Hello,

We are a small firm that builds robots to order for police and army search teams, about 60 a year, each for a single customer. We need a new tracked bomb disposal robot with an arm and a gripper. It has to look at a suspect object, pick it up and carry it off while the officers stay back.

It works in houses, stations and streets. It must pass a door 800 mm wide, climb stairs of 35° with 180 mm steps, survive coming off kerbs, and do at least 1.7 m/s on the flat. Our van has a bay 1,600 mm long for it. Four people lift it, so 120 kg is the limit.

The arm must carry 5 kg at full reach, and that reach must be at least 1.4 m from the shoulder. It must not sag or let go when the power fails. The gripper should take things up to 130 mm wide. Customers own tools for the ISO 9409-1-50-4-M6 flange, so the wrist must end in one. The operator needs a camera that looks all round from at least 600 mm above the ground.

We want three hours on a charge; reckon with 380 W on average. Our chargers are for 48 V. Batteries must be changeable in the field without opening the electronics. Expect rain, mud and −10 to 40 °C; we ask for IP65. A button on the robot, or a lost radio link, must stop every drive while the pictures stay on.

Each robot may cost us 35,000 euros to build, and we can put 40,000 euros in all into tooling.

Regards

---

## What stairs, kerbs and a 5 kg object ask

I budget 89 kg, but the pieces add up to about 102 kg, so loads use 102.

- Steps of 180 mm at 35° put their noses 180 / sin 35° = 314 mm apart.
- Climbing with 5 kg takes 107 × 9.81 × sin 35° = 602 N.
- For kerbs I assume a 3 g landing on one axle: 3 × 102 × 9.81 = 3.0 kN.
- At 1.63 m, 5 kg gives 80 N m at the shoulder. The arm's own weight brings it to about 191 N m, an estimate.

## Tracks, batteries and joints: the main choices

| Choice | Option | At the brief's limits | Result |
|---|---|---|---|
| Stairs | Fixed tracks, 620 mm between axles | Span 2.0 noses | Rocks from step to step |
| | Fixed tracks, 1,270 mm | Span 4.0 noses; turning at friction 0.7 takes 0.7 × 1,001 N × 1.27 / 4 = 222 N m, and the drives give 152 | Cannot turn at rated torque |
| | 620 mm tracks and four tracked flippers of 325 mm | 4.0 noses with flippers down; 109 N m to turn with them up | Chosen |
| Batteries | Inside the hull | 4.6 litres over the 250 × 280 mm tray lift the deck 66 mm, and the hull must be opened | Loses |
| | Inside the track loops | Reached from the side | Chosen |
| Arm joints | Strain-wave gears | More efficient, but dearer, and only a brake holds them | Loses on price |
| | Single-start worms | Lead angle 5.0°, under the 6.3° friction angle at 0.11 | Chosen |

The hull is 330 mm wide, the main tracks 100 and the flipper tracks 58. With gaps of 9 and 18 mm between them that makes 700 mm, or 715 over the hub screws.

## Driving three tracks from one axle

Each side has a 750 W gear motor. It is 225 mm long and the hull 318 mm inside, so two cannot lie end to end. They lie across the hull at opposite ends: the right track is driven at the rear, the left at the front. An 18-tooth wheel on 40 mm pitch has a cord radius of 114.6 mm. With a 26 to 24 chain, 150 rpm gives 1.95 m/s. The flipper's drive wheel is screwed to the main wheel, so the flipper tracks need no drive of their own.

The hollow 7075 axle is 40 mm outside and 26 inside. A landing shared by main track and flipper acts 63.5 mm beyond the outer bearing: 191 N m / 5,160 mm³ = 37 MPa. That bearing takes 3.0 × 107.5 / 44 = 7.3 kN, against 10 kN static. In a skew landing on the flipper track alone it would take 3.0 × 156 / 44 = 10.6 kN, which is too much.

Each idler slides 12 mm on a jack screw to tension its track. The shaft that turns the flippers runs through the axles, so it is split, and a double universal joint joins the halves. With 300 N m on one flipper its 20 mm waist sees 16T/πd³ = 191 MPa, and I estimate about 320 MPa in the corners of its key seats, still to be tested. That calls for heat-treated 42CrMo4.

## What each axis needs and gets

| Axis | Needs, N m | Rated, N m |
|---|---|---|
| Each track | 602 N / 2 × 0.115 m = 35 | 43 × 24/26 = 39, rounded down; peak 92 |
| Flipper pair | Half the weight on its tips, 500 N × 0.325 m = 163 | 200 |
| Turret | Arm across a 35° slope, 191 × sin 35° = 110 | 131 |
| Shoulder | 191 | 14 × 39 × 0.42 = 229 |
| Elbow | 81, of which 46 payload | 8 × 39 × 0.42 = 131 |
| Wrist pitch | 20 | 3.6 × 30 × 0.40 = 43 |
| Wrist roll | 5 kg held 100 mm off axis = 4.9 | 8 |
| Camera pan | Camera ball, about 0.6 kg, 30 mm off axis, on a 35° slope = 0.1 | 1.5 |
| Camera tilt | About 0.6 kg, 30 mm off axis = 0.2 | 1.0 |

The factors 0.42 and 0.40 are what the worms pass when slow and cold. Turret, shoulder and elbow use one gearbox design; the wrist has a smaller one. At its 12 mm wide cable slot, the 56 × 3 mm upper tube, holding 5 kg still, sees a nominal 191 N m / 5,060 mm³ = 38 MPa at most. The slot's ends raise that locally; 6061-T6 yields at about 275 MPa.

## A grip that stays shut

An M10 screw moves a nut that works two slotted cranks. Idler links keep the fingers parallel. The pads open to about 150 mm. At friction 0.5, 5 kg needs 49 N on each pad; I count on 155 N, still to be tested. The thread's 3° lead locks itself.

## Shapes that suit sixty a year

| Pieces | Material | Process | What it asks |
|---|---|---|---|
| Belly, sides, pods, rails | 5052-H32 | Laser, fold; hull TIG-welded | Axle seats machined after welding |
| Deck | 6061-T6 | Laser, mill | Grooves from flat faces |
| Wheels | 6061-T6 | Turn, mill | Recesses reached from the two faces |
| Axles, flipper hubs | 7075-T6 | Turn, mill or broach | Round, with plain key seats |
| Flipper and joint shafts | 42CrMo4 | Turn, mill; flipper shafts ground | Fillets in the flippers' key seats |
| Rollers, skids | Acetal | Turn, mill | Room to swell |
| Tracks | Natural rubber on aramid cords | Press moulding | Pins that hold the cords |
| Gearbox housings, palm | 6061-T6 | Mill | Bores reached from outside |
| Arm tubes | 6061-T6 | Drawn tube, sawn | Bonded liners for threads |
| Fingers, camera shells, boxes | PA12 | Nylon powder printing | Shell walls of about 3 mm |
| Finger tips | NBR | Moulding | A core that pulls out |

Motors, bearings, matched worm sets, chains, packs, cameras and drivers are bought.

## Power, stopping and the way of the cables

Four 48 V, 6.5 Ah packs hold 1,248 Wh. Each slides on two pins onto a sealed connector, and two screws hold it with its guard.

The stop button opens two channels, each with its own contactor in series with the other. A watchdog in each drops it when the link or the computer fails. Tracks, flippers, arm and gripper lose power and the brakes set. The cameras are fed ahead of the contactors and stay on, and so do the two small servos of the camera head.

The arm's harness runs through the hollow joint shafts in five plugged lengths. A pin stops the turret at 93° each way before the harness winds up. The camera head has slip rings.

## Building it and getting back in

The hull is welded, machined and coated. Flipper gearboxes, track motors and the electronics tray go in from above, the axles from the sides. Each main track slides on with its two wheels; then come rollers, packs and flippers, working outward. Deck, mast and arm close the build. Later, a hatch over a 270 × 212 mm opening gives access to the electronics with arm and mast in place.

## Check against the brief

- **800 mm door:** met, 715 mm.
- **1,600 mm bay:** met with the arm folded, 1,403 mm with flippers flat, 1,431 with idlers and flipper tips drawn fully out.
- **120 kg:** met on the 102 kg sum, which is 13 kg over my budget; to be weighed. The deck has handles for only two of the four people, so two more must be added.
- **1.7 m/s:** met, 1.95 m/s.
- **35° stairs:** 680 N rated against 602 N before rolling losses; grip and balance to be tested.
- **Kerbs:** not met for a skew landing on one flipper track, by the sum above. The axle bearings must be stronger or stand further apart; then landings are to be tested.
- **5 kg at 1.4 m or more:** met by calculation at 1.63 m.
- **Holding without power:** met; worms, brakes and the grip screw hold. The wrist roll has no worm, but its brake gives 0.1 × 300 = 30 N m against 4.9.
- **130 mm grip:** met, about 150 mm.
- **Tool flange:** met at pilot, screws, dowel and rim, once the gripper is off. The rim is 63 mm across, as in the standard; at 62 mm it would be 1 mm short for tools that centre on it.
- **Camera at 600 mm, all round:** height met, 698 mm level and about 660 at the window when tilted fully down. It pans all round, but the view is missed on one side while the arm is folded, since the elbow then stands beside the head. The mast must grow until the head looks over the whole folded arm, as forearm and wrist can stand higher than the elbow; its stiffness and its clearance to the arm have to be worked out.
- **Three hours at 380 W, 48 V:** met with new packs near 20 °C, 3.3 h; missed at −10 °C, where the packs are still to be tested. Three hours takes 91 % of the charge, more than lithium-ion cells usually give that cold, so larger packs that fit the guards must be found.
- **Battery change:** met, with the hull shut and the flippers turned clear. The packs' guards are 178 mm long and then pass the flipper tracks by 4.5 mm, or by 4.5 − 2 = 2.5 mm beside an idler that stands fully in, 2 mm. Guards of 184 mm would pass by only 1.5 mm, and could catch there.
- **IP65:** missed for the whole machine. Hull and sealed units are built for it and are to be tested; the arm's lids only shed rain. The arm's lids, caps, covers and drains must be sealed, and its roll shaft and grip motor shaft given seals; the roll seal's drag comes off the 8 N m.
- **−10 to 40 °C:** to be tested. I expect the electronics 20 to 25 K above the outside air.
- **Stop functions:** missed for the camera head's two servos, which keep their power; to be tested for all other drives. Both stop channels must also cut the servos, on a supply apart from the camera's, and the camera ball must be balanced so that it keeps its aim without them; the slip rings may need more ways.
- **35,000 and 40,000 euros:** not costed; pieces, labour and moulds must be priced before release. One gearbox design for three joints, a folded hull, printed covers and moulds for rubber only serve them.

Two collision risks stay open. The elbow passes the camera head with only about 12 mm to spare, so the arm's play and sideways bending must be worked out against that. And the shoulder must lift before the turret swings the arm toward the mast, which the controls must enforce.

The model that follows doesn't have six changes yet: the taller mast, the larger packs, the arm's seals, the cut-off of the camera head's servos with its balanced ball, the axle bearings for skew landings, and the two further handles. All six hold up its release.

design.py (build123d, millimetres) builds the pieces and their assembly, and ends with product, the parts list, where each made piece names the folder of its shop programs. Its other words: bodies: what moves as one, the first standing still; joins: how the copies of a body hold; joints: a tree, each at 0 in the pose drawn; loops: pins that close a linkage; couples: gears, screws, belts and cables; rolls: how it runs on the floor; cables: drawn only; order: each copy with the way it comes from, and how far; show: about six seconds of the product at work; along: threaded on before the wire is fixed; yearly: how many are made in a year; spec: the ratings, loads, sizes and flows of such a product; drives: what moves each axis; tools: tool points with their payload. Part 1 of 6:

FILE: design.py
"""Tracked bomb disposal robot: four flippers, a five-axis arm with gripper, and a camera mast. x is forward, z up."""

from functools import cache
from math import acos, asin, atan, atan2, cos, degrees, hypot, pi, radians, sin, sqrt, tan
from types import SimpleNamespace as Sizes

from build123d import *


# ---------------------------------------------------------------- fits and standard sizes
FIT = 0.06  # play of a spigot or journal, taken off the shaft
EDGE = 0.5  # lead-in chamfer
PRESS = 0.012  # interference of a k6 journal, and of an m6 dowel
SEAT, ACETAL_SEAT = 0.02, 0.1  # interference of a bearing in an N7 bore, and in a plastic roller
DOWEL_PLAY, DOWEL_END_PLAY = 0.05, 0.3  # of the hole that slips over a dowel; its floor keeps the dowel in
CLEAR = {3: 3.4, 4: 4.5, 5: 5.5, 6: 6.6, 8: 9}  # ISO 273 clearance holes
PITCH = {3: 0.5, 4: 0.7, 5: 0.8, 6: 1, 8: 1.25, 10: 1.5}  # ISO 261 coarse threads
CAP_HEAD = {3: 5.5, 4: 7, 5: 8.5, 6: 10, 8: 13}  # ISO 4762
BUTTON_HEAD = {3: 5.7, 4: 7.6, 5: 9.5, 6: 10.5, 8: 14}  # ISO 7380
SUNK_HEAD = 2.24  # ISO 10642, in diameters
SOCKET = {3: 2, 4: 2.5, 5: 3, 6: 4, 8: 5}
KEYS = {2: (2, 1.2), 3: (3, 1.8), 6: (6, 3.5), 8: (7, 4), 10: (8, 5)}  # DIN 6885: width: height, depth in the shaft
KEY_CORNER = 2.6  # in the seat of a key with square ends, form B
KEY_FILLET = 0.5  # in the floor of a seat that carries the flippers' torque; its key is chamfered as much
CLIPS = {20: (19, 1.2, 2.6), 25: (23.9, 1.2, 3), 35: (33, 1.5, 3.9), 40: (37.5, 1.75, 4.4)}  # DIN 471: shaft: groove, thickness, width
AXLE_BEARING, WHEEL_BEARING, ROLLER_BEARING, ROLL_BEARING = (40, 62, 12), (17, 30, 7), (8, 22, 7), (40, 52, 7)  # 6908, 6903, 608, 6808
HARNESS_D, MOTOR_LEAD_D, HAND_LEAD_D, SIGNAL_D, COAX_D, MICRO_COAX_D, COAX_OFF = 4.5, 4, 3.5, 3, 1.8, 1.2, 3.4  # the coax lies so far beside the harness
CAP_GROMMET, TIGHT_GROMMET = (16, 4.5, 18, 1), (18, 7.5, 22, 1.5)  # hole, length, flange and its thickness
CAP_LEADS = {"motor": (1, 3, MOTOR_LEAD_D), "tube": (1, -3, HARNESS_D), "coax": (-4, 0, COAX_D)}  # their places in a cap's grommet
SEALED_NUTS, NUT_FLOOR, NUT_KNURL = {3: (5.5, 3, 8, 4), 6: (9, 3.8, 12, 5)}, 1, 0.08  # thread: hole, length in it, head and its height
O_RING_CORD, O_RING_GROOVE = 1.5, (2, 1.15)  # the groove's width and depth: squeezed 23 %
FACE_CORD, FACE_GROOVE = 2, (2.7, 1.5)  # of an O-ring between two flanges: squeezed 25 %
FOAM_T, FOAM_W, FOAM_GROOVE = 3, 5, (6.5, 2)
BONDED_SEALS, BONDED_T, BONDED_LIP = {6: (6.7, 8.2, 11), 8: (8.7, 10.6, 14)}, 1, 0.15  # thread: lip's bore, ring's bore, outside

# ---------------------------------------------------------------- tracks and wheels
TRACK_PITCH, WHEEL_TEETH, TIP_TEETH = 40, 18, 9
WHEELBASE, FLIPPER_L = 620, 325
MAIN_PITCHES, FLIPPER_PITCHES = 49, 30
CORD_R, TIP_CORD_R = (teeth * TRACK_PITCH / (2 * pi) for teeth in (WHEEL_TEETH, TIP_TEETH))
BAND_IN, BAND_OUT = 3.6, 2.4  # rubber inside and outside the cord line
CORD_T, CORD_EDGE, CORD_PIN = 1.2, 3, (3.5, 5)  # the ply of cords, the rubber beside it, and the forked pins that hold it in the mould
CLEAT_H, CLEAT_FOOT, CLEAT_TOP = 7, 11, 6
RIB_R, RIB_IN, NOTCH_R, NOTCH_IN = 5, 2.5, 6, 2.1  # drive ribs and their notches; centres inside the cord line
LUG_H, LUG_L, LUG_W, GUIDE_W, GUIDE_DEEP = 7, 16, 14, 16, 8  # guide lugs, and their groove
WHEEL_R, TIP_R = CORD_R - BAND_IN, TIP_CORD_R - BAND_IN
AXLE_X, AXLE_Z = WHEELBASE / 2, CORD_R + BAND_OUT + CLEAT_H
MAIN_W, MAIN_RIB_W, MAIN_Y = 100, 54, 224
FLIPPER_W, FLIPPER_Y = 58, 321
FLIPPER_ANGLE = {1: 57, -1: 133}  # front and rear pair, from forward
WHEEL_ANGLE = {1: 0, -1: 90}
WHEEL_RIM_ID, MAIN_RIM_W, GUIDE_WALL, MAIN_WEB_T, DRIVE_WEB_T = 208, 54, 2, 5, 4
MAIN_HUB_D, MAIN_LOBE_W, MAIN_PILOT_D, MAIN_PILOT_H, HUB_PLAY = 62, 15, 60, 3, 0.03
WEB_HOLES, WEB_HOLE_D, WEB_HOLE_R, WHEEL_BOLTS, WHEEL_BOLT_R, CLIP_ROOM_D = 6, 54, 72, 3, 38, 54  # a key reaches the carriers' screws through the holes
DISC_W, SPOKE_DEEP, DISC_HUB_D = (FLIPPER_W - GUIDE_W) / 2, 8, 50
PETAL_RIM_ID = 202  # the spoked wheel lands first, and has no web under its notches
WHEEL_HUB_D, WHEEL_SHOULDER_D, WHEEL_SPACER = 38, 27, (17.2, 20, 4)
WHEEL_HUB_L = 2 * WHEEL_BEARING[2] + WHEEL_SPACER[2]
PETALS, SPOKE_T, WINDOW_R = 9, 3.5, 2.1  # windows have round corners
PETAL_LINE = ((20, 10), (63, 12.5), (108, 0.8))  # a spoke's radius and angle at hub, belly and rim
TIP_SPOKES, TIP_SPOKE_T, TIP_RIM_ID, TIP_HUB_D, TIP_SINK, TIP_SINK_D = 18, 3, 94, 46, 3, 38
HUB_CAP_D, HUB_CAP_T, RING_SEAT_D, TIP_SPACER_D = 32, 2.5, 20, 28
SKID_L, SKID_W, SKID_T, SKID_GROOVE, SKID_IN, SKID_START, SKID_RAMP = 215, 32, 9, 4, 8, 62, (12, 3)  # its face lies SKID_IN inside the cord line
SKID_SCREWS, SKID_SCREW_PITCH = 4, 56
FRAME_T, FRAME_HUB_R, FRAME_TIP_R, FRAME_BAR, FRAME_RAIL, TENSION_SLOT = 10, 39, 22, 16, 14, 8
FRAME_R, FRAME_LEAN = CORD_R - SKID_IN - SKID_T, degrees(asin((CORD_R - TIP_CORD_R) / FLIPPER_L))
FRAME_ROWS = ((54, 104), (116, 160), (172, 212), (224, 262))  # lattice windows, from the axle
FLIPPER_HUB_D, FLIPPER_FLANGE_D, FLIPPER_FLANGE_T, FLIPPER_BOLT_R, FLIPPER_BOLTS = 40, 73, 7, 30, 8
ROLLERS, ROLLER_PITCH, ROLLER_D, ROLLER_L, ROLLER_WAIST_D, ROLLER_WAIST_L, ROLLER_BORE, ROLLER_AXLE_D = 8, 46.5, 42, 92, 22, 64, 16, 10
ROLLER_Z = AXLE_Z - WHEEL_R + ROLLER_D / 2
RAIL_T, RAIL_L, RAIL_LOW, RAIL_WEB, RAIL_TOP, RAIL_Y, RAIL_BOLT_Z, RAIL_BOLT_PITCH = 3, 380, 20, 68, 100, 272, 88, 110
RAIL_WASHER = (5.3, 15, 1)  # ISO 7093
RAIL_WINDOW, RAIL_WINDOW_Z = (84, 34), 68  # between the screws of the inner plate
RAIL_DRAIN = (76, 36)  # lets the mud from the pods through the rail
ROLLER_SLEEVE, ROLLER_RING = (8.2, 12, 9.5), (8.2, 12, 1.5)  # they keep a roller between its plates, and leave it 1 to swell

# ---------------------------------------------------------------- hull
HULL_Y, SIDE_T, BELLY_T, BELLY_BEND = 165, 6, 4, 6
FLOOR_Z, DECK_Z, DECK_T, RIM_T, RIM_W = 60, 258, 6, 6, 21
RIM_Z = DECK_Z - DECK_T - RIM_T
NOSE_X, TAIL_X, DECK_FRONT, DECK_REAR, FLOOR_X, CHIN_Z, BROW_Z = 400, -390, 378, -285, 348, 104, 207
HULL_LINE = ((DECK_REAR, RIM_Z), (TAIL_X, BROW_Z), (TAIL_X, CHIN_Z), (-FLOOR_X, FLOOR_Z), (FLOOR_X, FLOOR_Z), (NOSE_X, CHIN_Z), (NOSE_X, BROW_Z), (DECK_FRONT, RIM_Z))
INNER_Y = HULL_Y - SIDE_T
SIDE_POCKET_DEEP, SPOT_DEEP = 3.5, 0.5
SIDE_POCKETS = [(0, 221, 360, 30), (0, 94, 84, 44), (290, 217, 156, 38), (-262, 208, 100, 36),  # middle, length and height
                *[(end * x, z, length, height) for end in (1, -1) for x, z, length, height in ((92, 150, 136, 32), (105, 97, 74, 50), (214, 139, 60, 134))]]
NOSE_PLATE, NOSE_PLATE_T, NOSE_RIB, NOSE_RIB_Z = ((45, 148), (94, 204)), 3, (300, 8, 6), 109  # the plate's corners are y, z
DECK_BOLT_IN, DECK_SEAL_IN = 10, 17.25  # from the deck's edge to its screws and to the middle of its gasket
DECK_POCKET, DECK_POCKET_DEEP, DECK_POCKET_AT = (96, 184), 3, (-210, -38)
HATCH, HATCH_R, HATCH_T, HATCH_LAND, HATCH_PLAY = (270, 212), 10, 2, 10, 0.4  # a flush service lid over the tray
SCOOP, SCOOP_UNDER, SCOOP_DEEP = (32, 20), 6, 4  # lets a finger under the hatch
FENDER_BOLTS = [(-250 + 100 * i, side * (HULL_Y - DECK_BOLT_IN)) for side in (-1, 1) for i in range(6)]
DECK_BOLTS = [(x, y) for x in (DECK_REAR + DECK_BOLT_IN, DECK_FRONT - DECK_BOLT_IN) for y in (-120, -40, 40, 120)]
FENDER_T, FENDER_L, FENDER_IN, FENDER_OUT, FENDER_LIP = 2, 570, 144, 283, 19
FENDER_SLOTS, FENDER_SLOT_PITCH, FENDER_SLOT_W, FENDER_SLOT_L, FENDER_SLOT_Y = 16, 34, 16, 90, 222
HANDLE_X, HANDLE_Y, HANDLE_SPAN, HANDLE_H, HANDLE_W = -10, 132, 120, 24, 16
POD_L, POD_H, POD_DEEP, POD_T, POD_X, POD_Z, POD_OFF, POD_GAP = 178, 108, 101, 1, 92.5, 162, 0.5, 0.3  # drawn off, a pod passes the flipper track by 4.5
VENT_R, VENT_L, VENT_W = 30, 50, 4  # four slots in each pod, which stand as a diamond
POD_DRAIN = (150, 70)  # lets mud out underneath, over the roller rail
PACK, PACK_BOLT_X, PACK_SLEEVE_D = (140, 94, 88), 80, 13
DOCK = Sizes(at=(-30, 22), depth=18, flange_d=28, flange_t=3, nose_d=18, nose_l=13, flat=2, play=0.6, gasket_d=42)  # a pack's connector
PACK_PIN, PACK_PIN_AT, PACK_PIN_PLAY = (6, 30), (60, -39), 0.3  # two pins lead a pack onto its connector, one way up
LAMP_Y, LAMP_Z, LAMP_D, LAMP_LENS_D, LAMP_THREAD, PANEL_THREAD, PANEL_HOLE = 112, 166, 54, 40, 32, 22, 0.3
FRONT_CAMERA = (0, 184)  # y, z
REAR_CAMERA, STOP_AT, SWITCH_AT, CHARGE_AT, ANTENNA_AT = (42, 150), (-5, 165), (-58, 150), (-96, 135), (-122, 178)  # on the tail
ANTENNA_OUT, ANTENNA_FERRULE_Z, ANTENNA_COIL, ANTENNA_TOP = 14, 274, 48, 690

# ---------------------------------------------------------------- axles and drives inside the hull
CARRIER_D, CARRIER_FLANGE_D, CARRIER_FLANGE_T, CARRIER_BOLT_R, CARRIER_BOLTS, CARRIER_RING = 78, 110, 8, 49, 6, 81
CARRIER_BODY_D, CARRIER_END, CARRIER_STEP_D = 70, 228, 58
# Each main track has its own tensioner: a jack screw draws its idler's carrier along slots, from 2 short of the drawn place to 10 past it.
SLIDE = Sizes(back=2, out=10, d=112, width=98, t=10, corner=8, blend=10, ring=97, bolt=(35, 48), washer=(6.4, 12, 1.6), jack_z=5.5, jack_deep=21)
SLIDE_TRAVEL, SLIDE_MIDDLE = SLIDE.back + SLIDE.out, (SLIDE.out - SLIDE.back) / 2
JACK_LUG, JACK_LUG_X = (10, 30, 10), SLIDE.d / 2 + SLIDE.out + 1
CARRIER_Y = HULL_Y - SPOT_DEEP
OUTER_BEARING_Y, AXLE_SEAL, SEAL_SLEEVE = 203, (45, 62, 8), (40, 45, 17)  # the seal runs on a hardened sleeve, which parts bearing and wheel
AXLE_D, AXLE_BORE, AXLE_COLLAR_END, AXLE_END, WHEEL_CLIP_Y = 40, 26, 232, FLIPPER_Y - FLIPPER_W / 2, 284
IDLER_START, DRIVE_START = 153, 126
CROSS_D, BUSH_OD, BUSH_L, BUSH_FLANGE_D, BUSH_FLANGE_T, HUB_CLIP_Y, END_PLAY = 25, 28, 21.5, 35, 1.5, 327, 0.2
HUB_SHIM = (CROSS_D, 35, 1.5)  # chosen to set the end play of each half of a cross shaft
CROSS_PLAY, NICKEL = 0.04, 0.03  # the plating adds so much to a diameter
CROSS_WAIST_D, CROSS_WAIST_R, CROSS_COLLAR_D, CROSS_COLLAR_T, JOURNAL_OVER = 20, 3, 30, 3, 2
CARDAN = Sizes(d=42, length=152, centres=44, bore_l=31, fork=22, gap=3, slide=2, key=(8, 32), set_screw=(6, 8))  # DIN 808, double
CROSS_CORD, CROSS_RING_ROOM = 1.8, 2.4  # an O-ring behind each outer bush, squeezed 16 %
OUTER_FACE = FLIPPER_Y + FLIPPER_W / 2
WHEEL_KEY, WHEEL_KEY_Y, WHEEL_KEY_ANGLES, SPROCKET_KEY = (8, 32), 258, (0, 180), (8, 20)
HUB_KEY, HUB_KEY_Y, CROSS_KEY_ANGLES = (8, 28, "B"), 309.5, (0, 180)
CHAIN_PITCH, CHAIN_ROLLER, CHAIN_INNER, CHAIN_W, CHAIN_H, CHAIN_LINKS, CHAIN_SPAN, CHAIN_SLOPE = 9.525, 6.35, 5.72, 11, 8.2, 50, 119, 6.5  # ISO 606 06B-1
SPROCKET_T, SPROCKET_L = 5.3, 25
AXLE_SPROCKET, MOTOR_SPROCKET = Sizes(teeth=24, od=76, hub_d=56), Sizes(teeth=26, od=82, hub_d=40)  # 150 rpm at the motor is 1.95 m/s
for s in (AXLE_SPROCKET, MOTOR_SPROCKET):
    s.r = s.teeth * CHAIN_PITCH / (2 * pi)
SPROCKET_Y = INNER_Y - CLIPS[AXLE_D][1] - SPROCKET_L
CHAIN_Y = SPROCKET_Y + SPROCKET_T / 2
TRACK_MOTOR = Sizes(square=80, gear_l=85, length=225, pilot=70, bolt_r=45, shaft=19, shaft_l=45, key=(6, 28), face_y=94)
MOTOR_X, MOTOR_Z = AXLE_X - CHAIN_SPAN * cos(radians(CHAIN_SLOPE)), AXLE_Z - CHAIN_SPAN * sin(radians(CHAIN_SLOPE))
BRACKET_W, BRACKET_T, BRACKET_TOP, BRACKET_FOOT_H, BRACKET_BOLT_X, CHAIN_TAKE_UP = 112, 16, 42, 20, 47, 12
SLOT_COVER_D, SLOT_RING_D, SLOT_COVER_T = 44, 34, HUB_CAP_T + O_RING_GROOVE[1]
FLIPPER_BOX = Sizes(y=94, width=64, r=55, centres=63, worm_d=48, worm_l=44, motor_d=52, motor_l=172, sleeve=40, key=(8, 90), flange_d=92, pilot=56, bolt_r=38, bolts=6)
TORQUE_ARM = Sizes(length=150, angle=140, t=5, end_r=15, window_d=38)
ANCHOR_BLOCK = Sizes(d=20, bore=8.4, foot=7, flats=14, play=0.25)
TORQUE_ARM_Y = INNER_Y - ANCHOR_BLOCK.foot - TORQUE_ARM.t
FLANGE_NUT = (8, 13, 8, 17, 1.5)  # thread, across flats, height, flange and its thickness
INSIDE_Z = FLOOR_Z + BELLY_T
TRAY, TRAY_T, TRAY_NOTCH, THERMAL_PAD_T = (250, 280), 3, (88, 64), 0.5
TRAY_Z = INSIDE_Z + THERMAL_PAD_T + TRAY_T
TRAY_BOLTS = ((-8, -126), (8, 126), (117, 0), (-117, 0), (-8, -74), (0, 24))
MODULE_EAR, MODULE_EAR_T = 10, 3
MODULES = {  # size over the ears; places as x, y and turn; sockets, row by row
    "Track driver": ((100, 64, 32), ((-68, -102, 180), (68, 102, 0)), [("supply", "motor")]),
    "Flipper driver": ((72, 50, 24), ((38, -104, 0), (-38, 104, 180)), [("supply", "motor")]),
    "Computer": ((100, 80, 40), ((-60, -26, 0),), [("rear camera", "front camera", "gripper camera", "CAN"), ("mast", "radio", "supply", "board")]),
    "Radio": ((100, 22, 36), ((-60, 27, 0),), [("antenna", "computer", "supply")]),
    "Converter": ((80, 30, 46), ((-38, 55, 0),), [("radio", "computer", "board", "supply")]),
    "Fuse block": ((112, 44, 34), ((53, -10, 0),), [("track 1", "from contactors", "to switch", "flipper 1", "pack 2", "pack 1", "to contactors", "arm"),
                                                    ("CAN", "charge", "converter", "from switch", "flipper 2", "pack 3", "pack 4", "track 2")]),
    "Contactor": ((62, 30, 58), ((26, -48.5, 0), (90, -48.5, 0)), [("coil", "precharge"), ("in", "out")]),
    "Precharger": ((54, 26, 20), ((110, 41, 90),), [("contactor", "board")]),
    "Charge diode": ((44, 22, 16), ((-101, 51, 0),), [("socket", "fuse")])}
MODULE_SOCKET, BLADE_FUSE, BLADE_FUSES = (15, 15, 5), (4, 7, 5), 11  # the largest socket
BOARD, BOARD_T, BOARD_AT, BOARD_HOLES, STANDOFF_H = (84, 54), 1.6, (52, 41), (75, 45), 10
BOARD_PLUGS = {"supply": (-29, -22), "stop": (-17.5, -22), "coil 1": (-3.5, -22), "coil 2": (10.5, -22), "precharger": (23.5, -22), "computer": (-20, 22), "right lamp": (14, 22), "left lamp": (24, 22)}

# ---------------------------------------------------------------- worm gearboxes of the arm, packed with grease
ARM = Sizes(module=2.5, teeth=39, worm_d=28.5, thread_l=44, face=22, wheel_d=104, rim_id=84, web=6, hub_d=54, hub=14, key=(10, 25, "B"),
            r=60, half=32, pocket_d=105, back=54, socket_floor=48, socket_end=107, tube_d=56, cover_screw=4, cover_bolt_r=56.3, cap_d=104, cap_h=27,
            shaft=35, bore=18, bearing=(35, 55, 10), seal=(40, 55, 7), ring=(25, 41, 7), flange_d=62, flange_t=10, screw=6, bolt_r=24, dowel=(8, 16), dowel_r=20, dowel_deep=7.5, pilot=25,
            worm_bearing=(17, 40, 13.25), shim=28, liner_id=42, worm_shoulder=29, worm_cap_d=60, worm_cap_bolt_r=25.5,
            motor_d=40, motor_pilot=22, motor_screw=4, motor_bolt_r=15.5, motor_shaft=10, motor_key=3, coupling=21, mount_r=42)
WRIST = Sizes(module=2, teeth=30, worm_d=25, thread_l=34, face=16, wheel_d=66, rim_id=48, web=7, hub_d=34, hub=12, key=(6, 20, "B"),
              r=41, half=29, pocket_d=70, back=41, socket_floor=39, socket_end=92, tube_d=50, cover_screw=3, cover_bolt_r=38, cap_d=69, cap_h=27,
              shaft=20, bore=9, bearing=(20, 37, 9), seal=(25, 37, 7), ring=(15, 24, 6), flange_d=46, flange_t=8, screw=4, bolt_r=18, dowel=(4, 10), dowel_r=13, dowel_deep=6, pilot=15,
              worm_bearing=(15, 35, 11.75), shim=25, liner_id=36, worm_shoulder=22, worm_cap_d=54, worm_cap_bolt_r=22.5,
              motor_d=32, motor_pilot=19, motor_screw=3, motor_bolt_r=13, motor_shaft=8, motor_key=2, coupling=16, mount_r=0)
COVER_T, CAP_T, WORM_CAP_T, SPIGOT_H, PILOT_H, SHIM_T, SHOULDER_T, BACKLASH, PRESSURE_ANGLE = 5, 3, 5, 4, 3, 0.5, 2, 0.2, 20
COVER_SPIGOT, KEY_Z, KEY_ANGLES, RIB_POCKET = 6, -1, (0, 180), (17, 44, 6)  # pocket: width, angle, floor
COVER_POCKET = Sizes(r=40.5, width=15, span=50, deep=7, angles=(65, 265, 345))  # beside the driver, in the arm's covers
MOTOR_PLATE_T, PLATE_BOLT_Z, PLATE_RING_Z = 12, 4, 9.5
WHEEL_SHRINK = 0.03  # a worm wheel has a P7 bore, and is warmed onto its shaft and keys
COLLAR_D, COLLAR_ID, COLLAR_H, COLLAR_PLAY = 68, 63.5, 9.5, 0.12  # round an arm gearbox's flange; at the turret it centres the slewing ring's base
DRIVER_H, DRIVER_ENDS, DRIVER_WALL, DRIVER_SOCKET, ROUND_SOCKET = 14, (105, 225), 2, (11, 6.5, 6), (6.5, 6)  # the small round plug passes the wrist's shaft
COVER_ANGLES, FLANGE_ANGLES, DRIVER_ANGLES = range(0, 360, 60), (45, 90, 135, 225, 270, 315), (135, 195)
TUBE_WALL, TUBE_BOLTS, LEAD_SLOT, LEAD_HOLE, LEAD_ANGLE = 3, (10, 28), (72, 40, 12), 12, -15  # screws and cable slot (middle, length, width) from a tube's end
LINER_L, LINER_GLUE, SOCKET_WALL, SPOT_FACE_D = 36, 0.1, 3, 8.5
MOTOR_L = {"shoulder": 185, "elbow": 160, "wrist": 125}
for g in (ARM, WRIST):
    g.lead = pi * g.module
    g.pitch_d = g.teeth * g.module
    g.centres = (g.pitch_d + g.worm_d) / 2
    g.out = g.half + 1 + g.flange_t  # the output flange's face
    g.tube_start = g.socket_floor + MOTOR_PLATE_T
    g.worm_end = g.worm_shoulder + g.worm_bearing[2]
    g.lid = -g.half - COVER_T  # the cover's outer face
    g.driver_r = (g.bearing[1] + g.cap_d) / 4 - 1.5

# ---------------------------------------------------------------- turret and arm
TURRET_X, SHOULDER_X, SHOULDER_Z = 290, 305, 402
UPPER_L, UPPER_ANGLE, FORE_L, FORE_ANGLE, HAND_ANGLE, ROLL_ANGLE = 690, 145, 575, 16, -2, 38
SLEW = Sizes(bore=55, od=120, width=15, race=85, inner_r=32.5, outer_r=52.5, bolts=8, sink=5.4)  # crossed roller bearing 55 x 120 x 15
BASE_D, BASE_T, BASE_ID, TABLE_T, TABLE_Y, TABLE_ROOM_D, DECK_HOLE_D, DUCT_W, DUCT_DEEP = 140, 5, 92, 10, 80, 28, COLLAR_D + 0.6, 10, 6.5
TABLE_Z = DECK_Z + BASE_T + SLEW.width
TURRET_RING, TABLE_FLOAT = 93, 0.4  # the O-ring between deck and gearbox; the table floats on its ring until it is screwed down
TURRET_SWING, OVERRUN, STOP_PIN, STOP_PIN_R, STOP_PIN_DEEP, STOP_GROOVE, DRAIN_D = 90, 3, (6, 20), 65, 14, (7, 5.5), 3.4
STAND_T, STAND_R, STAND_FOOT_W, STAND_FOOT_H, STAND_WALL, STAND_BOLT_X, STAND_POCKET_R, STAND_DUCT_W, STAND_LID_T = 34, 46, 124, 32, 11, 44, 36, 18, 2
STAND_ROOM_W, STAND_FLOOR = 68, 8
STAND_H = SHOULDER_Z - TABLE_Z - TABLE_T
STAND_LID_BOLTS = [(side * 40.5, y) for side in (-1, 1) for y in (5, -70)]
DUCT_Y = ARM.out + (STAND_WALL + STAND_T) / 2
FITTING_R, FITTING_AXIS, FITTING_BACK, FITTING_FLOOR, FITTING_END, FITTING_COLLAR_D, FITTING_SEAT = 31, 29, 12, 42, 86, 58, 11
FORE_TUBE_L, UPPER_TUBE_L = FORE_L - FITTING_FLOOR - WRIST.tube_start, UPPER_L - 2 * ARM.tube_start

# ---------------------------------------------------------------- wrist roll and gripper; z runs along the hand from the wrist axis
HAND, HAND_BACK, HAND_FRONT, HAND_ROOM_D, HAND_WINDOW_D, HAND_WALL, HAND_LID_T, HAND_BOLT = 68, -32, 86, 55, 46, 6, 2, 27
HAND_LID_BOLTS = [(y, z) for y in (-28, 28) for z in (-19, 19)]
ROLL_SEATS, ROLL_STUB_D, ROLL_STUB, ROLL_BODY, ROLL_LEAD_R, ROLL_LEAD_D = (38, 74), 17, -28, 17, 12.2, 7
ROLL_NECK_D, ROLL_LAND, ROLL_PLUG_D = 37, 7, 8  # the circlip is spread only over the land
TOOL = Sizes(d=63, t=8, face=95, bolt_r=25, pilot=31.5, pin=(6, 10), pin_deep=6)  # ISO 9409-1-50-4-M6
ROLL_MOTOR = Sizes(d=42, length=104, pilot=22, screw=4, bolt_r=15.5, shaft=10, shaft_l=30, key=3)
GRIP_MOTOR = Sizes(d=30, length=68, pilot=13, screw=3, bolt_r=11, shaft=6, shaft_l=18, key=2)
ROLL_PLATE_T, ROLL_COVER_L, PRINT_WALL = 8, 109, 3
COUPLING_L = 16  # a motor's shaft reaches so far into what it drives
BOX_L, BOX_W, BOX_Z, BOX_BOLT_X, BOX_LEAD_Z, CAMERA_BOX_H, DRIVER_BOX_H = 64, 68, 50, 27, 28, 34, 50
CAMERA_UNIT, HAND_DRIVER, BOX_BEND_ROOM, HAND_SOCKET_PITCH = (38, 14, 44), (38, 30, 44), 17, 9
EYE = Sizes(width=22, height=22, back=122, front=156, lens_d=16, lens_l=10, ear_t=3, bolt_x=15.5, bolt_z=146, lead_z=113, socket=(3.6, 4))
EYE_GROOVE, EYE_LEAD_HOLE = (3, 17.3, 45), 5  # the groove's width, reach from the axis and start, for the camera's lead
PALM_W, PALM_H, PALM_WALL, CHEEK_T, PALM_END, PALM_END_W = 80, 60, 8, 6, 172, 38
CRANK_AT, IDLER_AT, LINK_L, LINK_T, CRANK_W, IDLER_W, GRIP_ANGLE, GRIP_RANGE = (30, 135), (10, 163), 120, 6, 15, 13, 8, 40  # across, along
PIN_D, PIN_HEAD_D, PIN_HEAD_T, E_CLIP, CORE_H, LINK_PLAY, SPACER_D = 6, 10, 2, (5, 11, 0.7), 35, 0.2, 10
NUT_PIN_X, NUT, LEAD_SCREW_D, BRIDGE, BRIDGE_Z = 10, (32, 16), 10, (34, 19), 153
SCREW_BUSH, THRUST_BEARING, THRUST_WASHER_T, THRUST_Z = (6, 8, 8), (6, 19, 5.75), 2.75, BRIDGE_Z - 1  # AXK 0619 between an LS and an AS washer
BACK_BEARING, BACK_WASHER_T, BACK_SINK, SCREW_SHIM, SCREW_COLLAR_T = (12, 26, 9), 2.7, 1, (12, 18, 0.5), 3  # 51101; the shim is chosen to leave no play
BUSH_SEAT_Z, GRIP_SCREW_SINK = THRUST_Z + THRUST_BEARING[2], 5
NUT_Z = CRANK_AT[1] + (CRANK_AT[0] - NUT_PIN_X) * tan(radians(GRIP_ANGLE - GRIP_RANGE / 2))
FINGER_L, FINGER_T, FINGER_ROOT_R, TIP_L, TIP_WALL, TIP_H, TIP_RIBS = 142, 16, 8.5, 60, 3, 46, 7
PIN_PLAY, FORK_PLAY = 0.03, 0.05
TOE_IN, SQUEEZE = 1.5, 0.5  # the pads lie flat once play and bending are taken up; the nut runs so far past shut, until the motor's current stops it

# ---------------------------------------------------------------- mast and camera head
MAST_AT, MAST_D, MAST_WALL, MAST_SOCKET, MAST_COLLAR_D = (-233, 130), 36, 4, 22, 44  # the head stands wholly outboard of the folding arm and its leads
FOOT, FOOT_T, FOOT_CORNER, FOOT_BLEND, FOOT_GAP, FOOT_BOLT_AT = (72, 50), 8, 8, 5, 0.5, ((-27, 7), (27, 7), (27, -28), (0, -29))  # it keeps the gap from the fender
STAY_R, STAY_ANGLE, STAY_ROD_D, STAY_D, STAY_JOINT_Z = 40, 225, 12, 17, 360
FOOT_BORE, STAY_THREAD, STAY_RELIEF = 26, 6, (4.6, 1.5)
HEAD_Z, HEAD_D, HEAD_FLOOR, HEAD_H, HEAD_WALL = 526, 120, 6, 92, 2
TILT_Z, BALL_R, BALL_W, YOKE_T, LENS_D, ZOOM, PIVOT_D = 698, 57, 84, 8, 38, (62, 36, 44), 14
INSERT = (3, 4, 4)  # brass, for M3: bore, outside, length
WINDOW, WINDOW_X, YOKE_WELL_D, YOKE_RECESS_D, YOKE_CAP_D, YOKE_CAP_Y, YOKE_DUCT_D, YOKE_DUCT_Y = (42, 2), 50, 33, 33, 36, 54, 7, 49.5
PAN_SERVO = Sizes(d=62, h=28, out_d=36, out_h=6, bore=12, case_r=26, out_r=13)
TILT_SERVO = Sizes(d=48, h=17, out_d=26, out_h=7, bore=6, case_r=20, out_r=9)

# ---------------------------------------------------------------- screws: standard, thread, length
# All that clamp metal are set with thread lock, which also seals the tapped holes of screws that stay in the hull for life.
# Those that are turned in service (packs, track tension, hatch, tray) go into sealed nuts with a closed end.
CAP, BUTTON, SUNK = "ISO4762", "ISO7380", "ISO10642"
SCREWS = {
    "Carrier screw": (BUTTON, 6, 16), "Idler screw": (CAP, 6, 20), "Jack screw": (CAP, 5, 30),
    "Wheel screw": (BUTTON, 8, 16), "Flipper screw": (BUTTON, 6, 16), "Skid screw": (SUNK, 4, 12), "Hub cap screw": (BUTTON, 8, 16),
    "Roller screw": (BUTTON, 5, 12), "Rail screw": (BUTTON, 6, 12), "Torque arm screw": (BUTTON, 8, 16), "Anchor screw": (BUTTON, 8, 30),
    "Bracket screw": (BUTTON, 8, 20), "Track motor screw": (CAP, 6, 25),
    "Pod screw": (CAP, 6, 110), "Fender screw": (BUTTON, 5, 14), "Deck screw": (BUTTON, 5, 12), "Hatch screw": (SUNK, 3, 8), "Handle screw": (BUTTON, 6, 16),
    "Tray screw": (BUTTON, 6, 10), "Standoff screw": (SUNK, 3, 8), "Module screw": (BUTTON, 3, 6), "Board screw": (CAP, 3, 6),
    "Arm cover screw": (CAP, 4, 16), "Arm worm cap screw": (CAP, 4, 12), "Arm motor screw": (CAP, 4, 12), "Arm plate screw": (SUNK, 4, 10), "Arm driver screw": (CAP, 3, 8),
    "Wrist cover screw": (CAP, 3, 14), "Wrist worm cap screw": (CAP, 4, 12), "Wrist motor screw": (CAP, 3, 10), "Wrist plate screw": (SUNK, 4, 10), "Wrist driver screw": (CAP, 3, 8),
    "Turret gearbox screw": (SUNK, 6, 16), "Slewing ring screw": (CAP, 5, 20), "Table screw": (CAP, 5, 16), "Stand screw": (SUNK, 8, 25),
    "Arm flange screw": (CAP, 6, 20), "Tube screw": (BUTTON, 4, 10), "Lid screw": (BUTTON, 3, 8), "Wrist flange screw": (BUTTON, 4, 12),
    "Roll motor screw": (CAP, 4, 16), "Roll cover screw": (CAP, 4, 20), "Box screw": (CAP, 4, 12), "Palm screw": (CAP, 6, 16), "Grip motor screw": (CAP, 3, 12),
    "Link screw": (BUTTON, 4, 12), "Mast foot screw": (BUTTON, 5, 14), "Mast screw": (BUTTON, 4, 8), "Stay screw": (CAP, STAY_THREAD, 16),
    "Pan servo screw": (CAP, 3, 12), "Head screw": (CAP, 3, 10), "Shell screw": (CAP, 3, 16), "Tilt servo screw": (SUNK, 3, 12), "Pivot screw": (SUNK, 3, 10), "Camera screw": (BUTTON, 3, 8),
}


# ================================================================ shared sketches and features
UP = (Align.CENTER, Align.CENTER, Align.MIN)
DOWN = (Align.CENTER, Align.CENTER, Align.MAX)
FLIP = Rot(180, 0, 0)


def polar(r, angle):
    return r * cos(radians(angle)), r * sin(radians(angle))


def ring_of(r, angles):
    """Places on a bolt circle: a count, evenly spaced, or the angles themselves."""
    angles = [360 * i / angles for i in range(angles)] if isinstance(angles, int) else angles
    return [Pos(*polar(r, a)) for a in angles]


def square_of(r):
    return ring_of(r, range(45, 360, 90))


def half_section(*corners):
    """The section of a turned piece from its corners: (diameter, z), or (diameter, z, chamfer)."""
    points, plain = [], [Vector(c[0] / 2, c[1]) for c in corners]
    for i, corner in enumerate(corners):
        beside = (plain[i - 1], plain[(i + 1) % len(plain)])
        points += [plain[i] + (p - plain[i]).normalized() * corner[2] for p in beside] if len(corner) > 2 else [plain[i]]
    with BuildSketch(Plane.XZ, mode=Mode.PRIVATE) as section:
        with BuildLine():
            Polyline(*points, close=True)
        make_face()
    return section.sketch


def folded(line, thickness, radius):
    """The section of a bent sheet whose metal lies to the left of the line, with its inside bend radius."""
    points = [Vector(*p) for p in line]
    lefts = [(b - a).normalized().rotate(Axis.Z, 90) for a, b in zip(points, points[1:])]
    other = [p + (m + n) * (thickness / (1 + m.dot(n))) for p, m, n in zip(points, [lefts[0], *lefts], [*lefts, lefts[-1]])]
    with BuildSketch(mode=Mode.PRIVATE) as section:
        with BuildLine():
            Polyline(*points, *other[::-1], close=True)
        make_face()
        for p, q, m, n in zip(points[1:], other[1:], lefts, lefts[1:]):
            outer, inner = (p, q) if m.cross(n).Z > 0 else (q, p)
            fillet(section.vertices().sort_by_distance(inner)[0], radius)
            fillet(section.vertices().sort_by_distance(outer)[0], radius + thickness)
    return section.sketch


def slot(length, width, place=Location()):
    with BuildSketch(mode=Mode.PRIVATE) as outline:
        SlotOverall(length, width)
    return place * outline.sketch


def tapered(big, small, apart):
    """Two circles on the x axis and their tangents."""
    lean = degrees(asin((big - small) / apart))
    a, b = Vector(*polar(big, 90 - lean)), Vector(apart, 0) + Vector(*polar(small, 90 - lean))
    with BuildSketch(mode=Mode.PRIVATE) as outline:
        with BuildLine():
            ThreePointArc(a, (-big, 0), (a.X, -a.Y))
            Line((a.X, -a.Y), (b.X, -b.Y))
            ThreePointArc((b.X, -b.Y), (apart + small, 0), b)
            Line(b, a)
        make_face()
    return outline.sketch


def rounded(face, radius):
    """A window with all its corners rounded to a cutter's radius."""
    return Face(face.outer_wire().offset_2d(-radius).offset_2d(radius))


def drill(places, d, depth):
    """Holes from each place down its -z; a tapped one is drawn at its thread's size."""
    with Locations(*places):
        Cylinder(d / 2, depth, align=DOWN, mode=Mode.SUBTRACT)


def seat(places, d, depth):
    """A bore with a lead-in."""
    drill(places, d, depth)
    with Locations(*places):
        Cone(d / 2, d / 2 + EDGE, EDGE, align=DOWN, mode=Mode.SUBTRACT)


def counterbore(places, thread, depth, sink, play=1):
    drill(places, CLEAR[thread], depth)
    drill(places, CAP_HEAD[thread] + play, sink)


def countersink(places, thread, depth):
    drill(places, CLEAR[thread], depth)
    with Locations(*places):
        Cone(thread / 2, SUNK_HEAD * thread / 2, (SUNK_HEAD - 1) * thread / 2, align=DOWN, mode=Mode.SUBTRACT)


def on(face, places):
    return [face * p for p in places]


def up_at(z):
    return Pos(0, 0, z)


def down_at(z):
    return Pos(0, 0, z) * FLIP


def radial(r, z, angle=0):
    """A place on a cylinder about z, looking outward, with its x along the axis."""
    return Rot(0, 0, angle) * Plane((r, 0, z), x_dir=(0, 0, 1), z_dir=(1, 0, 0)).location


def key_place(shaft, key, z, angle=0):
    return radial(shaft / 2 - KEYS[key[0]][1], z, angle)


def key_outline(key):
    with BuildSketch(mode=Mode.PRIVATE) as outline:
        if "B" in key:
            RectangleRounded(key[1] + 2 * KEY_CORNER, key[0], KEY_CORNER)
        else:
            SlotOverall(key[1], key[0])
    return outline.sketch


def key_seat(shaft, key, z, angle=0, radius=0):
    with BuildPart(mode=Mode.PRIVATE) as room:
        extrude(key_outline(key), KEYS[key[0]][0])
        if radius:
            fillet(room.edges().group_by(Axis.Z)[0], radius)
    add(key_place(shaft, key, z, angle) * room.part, mode=Mode.SUBTRACT)


def keyway_top(bore, width):
    return bore / 2 + KEYS[width][0] - KEYS[width][1] + 0.3


def keyway(bore, width, z0, z1, angle=0):
    with Locations(Location((0, 0, z0), angle)):
        Box(keyway_top(bore, width), width, z1 - z0, align=(Align.MIN, Align.CENTER, Align.MIN), mode=Mode.SUBTRACT)


def clip_groove(shaft, z, way):
    """The groove for a circlip that bears at z and lies on that side of it."""
    groove, thickness, _ = CLIPS[shaft]
    far = z + way * (thickness + 0.1)
    revolve(half_section((groove, z), (shaft + 1, z), (shaft + 1, far), (groove, far)), Axis.Z, mode=Mode.SUBTRACT)


def ring_groove(bore, z):
    """The groove for an O-ring in a spigot that enters this bore."""
    width, deep = O_RING_GROOVE
    revolve(half_section((bore - 2 * deep, z - width / 2), (bore + 1, z - width / 2), (bore + 1, z + width / 2), (bore - 2 * deep, z + width / 2)), Axis.Z, mode=Mode.SUBTRACT)


def face_groove(place, bore):
    """The groove for an O-ring in a flat face, which looks down at this place."""
    add(place * make_ring(bore, bore + 2 * FACE_GROOVE[0], FACE_GROOVE[1]), mode=Mode.SUBTRACT)


def drain_channel(start, end):
    """Along -x, from one radius out past another."""
    return slot(end - start + 2 * DRAIN_D, 2 * DRAIN_D, Pos(-(start + end) / 2 - DRAIN_D, 0))


def loop_length(big, small, apart):
    lean = asin((big - small) / apart)
    return 2 * apart * cos(lean) + (pi + 2 * lean) * big + (pi - 2 * lean) * small


def loop_place(s, big, small, apart):
    """The place s along a belt, counter-clockwise from the back of the big wheel; its x points outward."""
    lean, whole = asin((big - small) / apart), loop_length(big, small, apart)
    s %= whole
    side, s = (1, s) if s <= whole / 2 else (-1, whole - s)
    wrap, run = (pi / 2 + lean) * big, apart * cos(lean)
    straight = min(max(s - wrap, 0), run)
    turn = degrees(pi + min(s, wrap) / big + max(s - wrap - run, 0) / small)
    x, y = polar(big + (small - big) * straight / run, turn)
    return Location((x + apart * straight / run, side * y), side * turn)


# ================================================================ standard parts
@cache
def make_screw(standard, d, length):
    with BuildPart() as screw:
        shank = [(0, -length), (d, -length, 0.1 * d)]
        if standard == CAP:
            top, head = d, [(d, 0), (CAP_HEAD[d], 0), (CAP_HEAD[d], d, 0.1 * d)]
        elif standard == BUTTON:
            top, head = 0.55 * d, [(d, 0), (BUTTON_HEAD[d], 0), (BUTTON_HEAD[d], 0.1 * d), (0.8 * BUTTON_HEAD[d], 0.36 * d), (0.8 * d, 0.55 * d)]
        else:
            top, head = 0, [(d, (1 - SUNK_HEAD) * d / 2), (SUNK_HEAD * d, 0)]
        revolve(half_section(*shank, *head, (0, top)), Axis.Z)
        with BuildSketch(Plane.XY.offset(top)):
            RegularPolygon(SOCKET[d] / 2 * (1.25 if standard == CAP else 1), 6, major_radius=False)
        extrude(amount=-0.4 * d, mode=Mode.SUBTRACT)
    return screw.part


@cache
def make_set_screw(d, length):
    with BuildPart() as screw:
        revolve(half_section((0, -length), (d, -length, 0.15 * d), (d, 0), (0, 0)), Axis.Z)
        with BuildSketch():
            RegularPolygon(d / 4, 6, major_radius=False)
        extrude(amount=-d / 2, mode=Mode.SUBTRACT)
    return screw.part


@cache
def make_ring(bore, outside, width):
    with BuildPart() as ring:
        revolve(half_section((bore, 0), (outside, 0), (outside, width), (bore, width)), Axis.Z)
    return ring.part


def make_inner_ring(size):
    return make_ring(size[0], size[0] + 0.32 * (size[1] - size[0]), size[2])


def make_outer_ring(size):
    """With the balls and seals."""
    return make_ring(size[0] + 0.32 * (size[1] - size[0]) + 0.2, size[1], size[2])


@cache
def make_taper_cone(size):
    """The inner ring with its rollers; its back is at z = 0."""
    d, outside, width = size
    with BuildPart() as cone:
        revolve(half_section((d, 0), (outside - 4, 0), (outside - 4, 2), (outside - 9, width - 1.5), (d, width - 1.5)), Axis.Z)
    return cone.part


@cache
def make_taper_cup(size):
    d, outside, width = size
    with BuildPart() as cup:
        revolve(half_section((outside - 3.96, 2), (outside, 2), (outside, width), (outside - 8.96, width), (outside - 8.96, width - 1.5)), Axis.Z)
    return cup.part


@cache
def make_shaft_seal(bore, outside, width):
    with BuildPart() as seal:
        revolve(half_section((bore, 1), (bore + 3, 1), (bore + 3, width - 1.5), (outside - 3, width - 1.5), (outside - 3, 0), (outside, 0), (outside, width), (bore + 1.5, width), (bore, 2)), Axis.Z)
    return seal.part


@cache
def make_insert():
    with BuildPart() as insert:
        Cylinder(INSERT[1] / 2, INSERT[2], align=DOWN)
        drill([Location()], INSERT[0], INSERT[2])
    return insert.part


@cache
def make_o_ring(bore, cord=O_RING_CORD):
    with BuildPart() as ring:
        Torus((bore + cord) / 2, cord / 2)
    return ring.part


def make_seal_ring(thread):
    """The steel of a bonded seal."""
    return make_ring(*BONDED_SEALS[thread][1:], BONDED_T)


@cache
def make_seal_lip(thread):
    bore, web, _ = BONDED_SEALS[thread]
    crest = (bore + web) / 2
    with BuildPart() as lip:
        revolve(half_section((bore, BONDED_T / 2), (crest, -BONDED_LIP), (web, 0), (web, BONDED_T), (crest, BONDED_T + BONDED_LIP)), Axis.Z)
    return lip.part


@cache
def make_circlip(shaft):
    groove, thickness, width = CLIPS[shaft]
    with BuildPart() as clip:
        with BuildSketch():
            with Locations((width / 5, 0)):
                Circle(groove / 2 + 0.8 * width)
            with Locations(*[(-groove / 2 - 0.55 * width, side * 1.2 * width) for side in (-1, 1)]):
                Circle(0.6 * width)
                Circle(0.25 * width, mode=Mode.SUBTRACT)
            Circle(groove / 2, mode=Mode.SUBTRACT)
            Rectangle(shaft, 1.1 * width, align=(Align.MAX, Align.CENTER), mode=Mode.SUBTRACT)
        extrude(amount=thickness)
    return clip.part


@cache
def make_e_clip():
    groove, outside, thickness = E_CLIP
    with BuildPart() as clip:
        with BuildSketch():
            Circle(outside / 2)
            Circle(groove / 2, mode=Mode.SUBTRACT)
            Rectangle(outside, 0.82 * groove, align=(Align.MIN, Align.CENTER), mode=Mode.SUBTRACT)
        extrude(amount=thickness)
    return clip.part


@cache
def make_key(key, bevel=0):
    with BuildPart() as part:
        if "B" in key:
            Box(key[1], key[0], KEYS[key[0]][0], align=UP)
        else:
            extrude(slot(key[1], key[0]), KEYS[key[0]][0])
        if bevel:
            chamfer(part.edges().group_by(Axis.Z)[0], bevel)
    return part.part


@cache
def make_dowel(d, length):
    with BuildPart() as pin:
        revolve(half_section((0, 0), (d + PRESS, 0, EDGE), (d + PRESS, length, EDGE), (0, length)), Axis.Z)
    return pin.part


@cache
def make_flanged_bush(bore, outside, length, flange, thickness):
    """The flange stands on z = 0 and the sleeve points down."""
    with BuildPart() as bush:
        revolve(half_section((bore, thickness - length), (outside, thickness - length), (outside, 0), (flange, 0), (flange, thickness), (bore, thickness)), Axis.Z)
    return bush.part


@cache
def make_grommet(size, *leads):
    """Slit, so that it goes round leads whose plugs have passed the hole. Each lead has a bore of its own: x, y and diameter."""
    with BuildPart() as grommet:
        hole, length, flange, thickness = size
        revolve(half_section((0, thickness - length), (hole, thickness - length), (hole, 0), (flange, 0), (flange, thickness), (0, thickness)), Axis.Z)
        for x, y, d in leads:
            drill([Pos(x, y, thickness)], d, length)
    return grommet.part


def nut_thread_l(thread):
    return SEALED_NUTS[thread][1] + SEALED_NUTS[thread][3] - NUT_FLOOR


@cache
def make_sealed_nut(thread):
    """Its knurled shank is pressed into a wall, with sealant under the closed head, which stands on z = 0."""
    hole, length, head, height = SEALED_NUTS[thread]
    with BuildPart() as nut:
        revolve(half_section((0, -length), (hole + NUT_KNURL, -length, 0.3), (hole + NUT_KNURL, 0), (head, 0), (head, height, 1), (0, height)), Axis.Z)
        drill([down_at(-length)], thread, nut_thread_l(thread))
    return nut.part


@cache
def make_hex(across, bore, height):
    """A panel nut or a standoff."""
    with BuildPart() as nut:
        with BuildSketch():
            RegularPolygon(across / 2, 6, major_radius=False)
            Circle(bore / 2, mode=Mode.SUBTRACT)
        extrude(amount=height)
    return nut.part


def make_flange_nut():
    thread, across, height, flange, thickness = FLANGE_NUT
    with BuildPart() as nut:
        add(make_hex(across, thread, height))
        add(make_ring(thread, flange, thickness))
    return nut.part


def shaft_room(shaft, face):
    """Where a gear motor holds its output shaft and that shaft's collar."""
    drill([up_at(face)], shaft + FIT, face + 12)
    drill([up_at(-6)], shaft + 4 + FIT, 6)


@cache
def make_gear_motor(d, length, pilot, screw, bolt_r, shaft):
    """Gearhead, brushless motor, then brake and encoder; the face is at z = 0 and the shaft points up."""
    with BuildPart() as motor:
        revolve(half_section((0, -length), (d - 4, -length, 1), (d - 4, -0.78 * length), (d - 1, -0.78 * length), (d - 1, -0.36 * length), (d, -0.36 * length), (d, 0), (pilot - FIT, 0), (pilot - FIT, 2), (0, 2)), Axis.Z)
        shaft_room(shaft, 2)
        drill(square_of(bolt_r), screw, 2.2 * screw)
    return motor.part


@cache
def make_motor_shaft(d, length, key):
    """A gear motor's output, with the key that it is sold with."""
    with BuildPart() as shaft:
        revolve(half_section((0, -11.95), (d + 4, -11.95), (d + 4, -6.05), (d, -6.05), (d, length, EDGE), (0, length)), Axis.Z)
        extrude(slot(key[1], key[0], key_place(d, key, length - key[1] / 2 - 1)), KEYS[key[0]][0])
    return shaft.part


def small_motor(m):
    return make_gear_motor(m.d, m.length, m.pilot, m.screw, m.bolt_r, m.shaft)


# ================================================================ hull
# Belly, side plates, rails and pods lie as they are seen from the right: x forward, y up, z toward the viewer.
def nose_place(y, z):
    return Plane((NOSE_X, z, -y), x_dir=(0, 1, 0), z_dir=(1, 0, 0)).location


def tail_place(y, z):
    return Plane((TAIL_X, z, -y), x_dir=(0, 1, 0), z_dir=(-1, 0, 0)).location


def floor_place(x, y):
    return Plane((x, FLOOR_Z, -y), x_dir=(1, 0, 0), z_dir=(0, -1, 0)).location


LAMP_PLACES = [nose_place(side * LAMP_Y, LAMP_Z) for side in (-1, 1)]
CAMERA_PLACES = [nose_place(*FRONT_CAMERA), tail_place(*REAR_CAMERA)]

PANEL_PLACES = CAMERA_PLACES + [tail_place(*at) for at in (STOP_AT, SWITCH_AT, CHARGE_AT, ANTENNA_AT)]
BRACKET_BOLTS = [floor_place(end * MOTOR_X + i * BRACKET_BOLT_X, end * (TRACK_MOTOR.face_y + BRACKET_T / 2)) for end in (1, -1) for i in (-1, 1)]
RAIL_BOLTS = [Pos(RAIL_BOLT_PITCH * (i - 1.5), RAIL_BOLT_Z) for i in range(4)]
ROLLER_PLACES = [Pos(ROLLER_PITCH * (i - (ROLLERS - 1) / 2), ROLLER_Z) for i in range(ROLLERS)]
POD_PLACES = [Pos(end * POD_X, POD_Z) for end in (1, -1)]
PACK_BOLTS = [Pos(end * PACK_BOLT_X, 0) for end in (1, -1)]
PACK_PINS = [Pos(end * PACK_PIN_AT[0], PACK_PIN_AT[1]) for end in (1, -1)]
CARRIER_BOLT_PLACES = ring_of(CARRIER_BOLT_R, CARRIER_BOLTS)
SLIDE_BOLTS = [Pos(SLIDE_MIDDLE + i * SLIDE.bolt[0], j * SLIDE.bolt[1]) for i in (-1, 1) for j in (-1, 1)]
ANCHOR = Pos(AXLE_X, AXLE_Z) * Pos(*polar(TORQUE_ARM.length, TORQUE_ARM.angle))


def make_belly():
    with BuildPart() as belly:
        extrude(folded(HULL_LINE, BELLY_T, BELLY_BEND), INNER_Y, both=True)
        drill(LAMP_PLACES, LAMP_THREAD + PANEL_HOLE, BELLY_T)
        drill(PANEL_PLACES, PANEL_THREAD + PANEL_HOLE, BELLY_T)  # IEC 60947-5-1 panel holes
        drill([floor_place(*at) for at in TRAY_BOLTS], SEALED_NUTS[6][0], BELLY_T)
        for place in BRACKET_BOLTS:  # slots that tension the chains
            extrude(slot(CLEAR[8] + CHAIN_TAKE_UP, CLEAR[8], place), -BELLY_T, mode=Mode.SUBTRACT)
    return belly.part


def make_nose_plate():
    """A wear plate round the front camera, between the headlights."""
    with BuildPart() as plate:
        with BuildSketch() as outline:
            Polygon(*NOSE_PLATE, *[(-y, z) for y, z in NOSE_PLATE[::-1]], align=None)
            fillet(outline.vertices(), 4)
        extrude(amount=NOSE_PLATE_T)
        drill([Pos(*FRONT_CAMERA, NOSE_PLATE_T)], PANEL_THREAD + 11, NOSE_PLATE_T)
    return plate.part


def make_nose_rib():
    with BuildPart() as rib:
        with BuildSketch() as outline:
            Rectangle(*NOSE_RIB[:2], align=(Align.CENTER, Align.MIN))
            fillet(outline.vertices().group_by(Axis.Y)[-1], 6)
        extrude(amount=NOSE_RIB[2])
    return rib.part


def side_nuts(end):
    """Of the drive's carrier, the idler's, and the packs; the idler is at this end."""
    idler = on(Location((end * AXLE_X, AXLE_Z), 90 - 90 * end), SLIDE_BOLTS)
    return on(Pos(-end * AXLE_X, AXLE_Z), CARRIER_BOLT_PLACES) + idler + [pod * bolt for pod in POD_PLACES for bolt in PACK_BOLTS]


def slide_seat(end):
    """The face on which the idler's carrier slides, and the slot that guides its spigot."""
    middle = Pos(end * (AXLE_X + SLIDE_MIDDLE), AXLE_Z)
    with BuildSketch(mode=Mode.PRIVATE) as face:
        RectangleRounded(SLIDE.d + SLIDE_TRAVEL + 1, SLIDE.d + 2, SLIDE.corner + 1)
    return middle * face.sketch, slot(CARRIER_BODY_D + SLIDE_TRAVEL, CARRIER_BODY_D, middle)


def side_plate(end):
    """With its outside up; the idler slides at this end, and the flipper gearbox is anchored there."""
    with BuildPart() as plate:
        with BuildSketch() as outline:
            Polygon(*HULL_LINE, align=None)
            fillet(outline.vertices().filter_by_position(Axis.Y, 0, BROW_Z), BELLY_BEND + BELLY_T)
        extrude(amount=SIDE_T)
        with BuildSketch():
            for x, z, length, height in SIDE_POCKETS:
                with Locations((x, z)):
                    RectangleRounded(length, height, 11)
        extrude(amount=SIDE_POCKET_DEEP, mode=Mode.SUBTRACT)
        face = up_at(SIDE_T)
        carrier = face * Pos(-end * AXLE_X, AXLE_Z)
        drill([carrier], CARRIER_FLANGE_D + 2, SPOT_DEEP)
        seat([carrier * up_at(-SPOT_DEEP)], CARRIER_D, SIDE_T)
        for sketch, deep in zip(slide_seat(end), (SPOT_DEEP, SIDE_T)):
            extrude(face * sketch, -deep, mode=Mode.SUBTRACT)
        drill(on(face, side_nuts(end)), SEALED_NUTS[6][0], SIDE_T)
        drill(on(face, RAIL_BOLTS), 6, SIDE_T)
        drill([face * Pos(end * ANCHOR.position.X, ANCHOR.position.Y)], 8.2, SIDE_T)
        for pod in on(face, POD_PLACES):
            drill(on(pod, PACK_PINS), PACK_PIN[0] - SEAT, SIDE_T)
            drill([pod * Pos(end * DOCK.at[0], DOCK.at[1])], PANEL_THREAD + PANEL_HOLE, SIDE_T)  # for the pack's connector
    return plate.part


def make_right_side_plate():
    return side_plate(1)


def make_left_side_plate():
    with BuildPart() as plate:
        mirror(side_plate(-1), Plane.XY)
    return plate.part


JACK_HOLE = Pos(JACK_LUG[0], 0) * radial(0, SLIDE.jack_z - SPOT_DEEP)


@cache
def make_jack_lug():
    """Welded on a side plate beyond the idler; a key reaches its screw between hull and track."""
    with BuildPart() as lug:
        Box(*JACK_LUG, align=(Align.MIN, Align.CENTER, Align.MIN))
        drill([JACK_HOLE], CLEAR[5], JACK_LUG[0])
    return lug.part
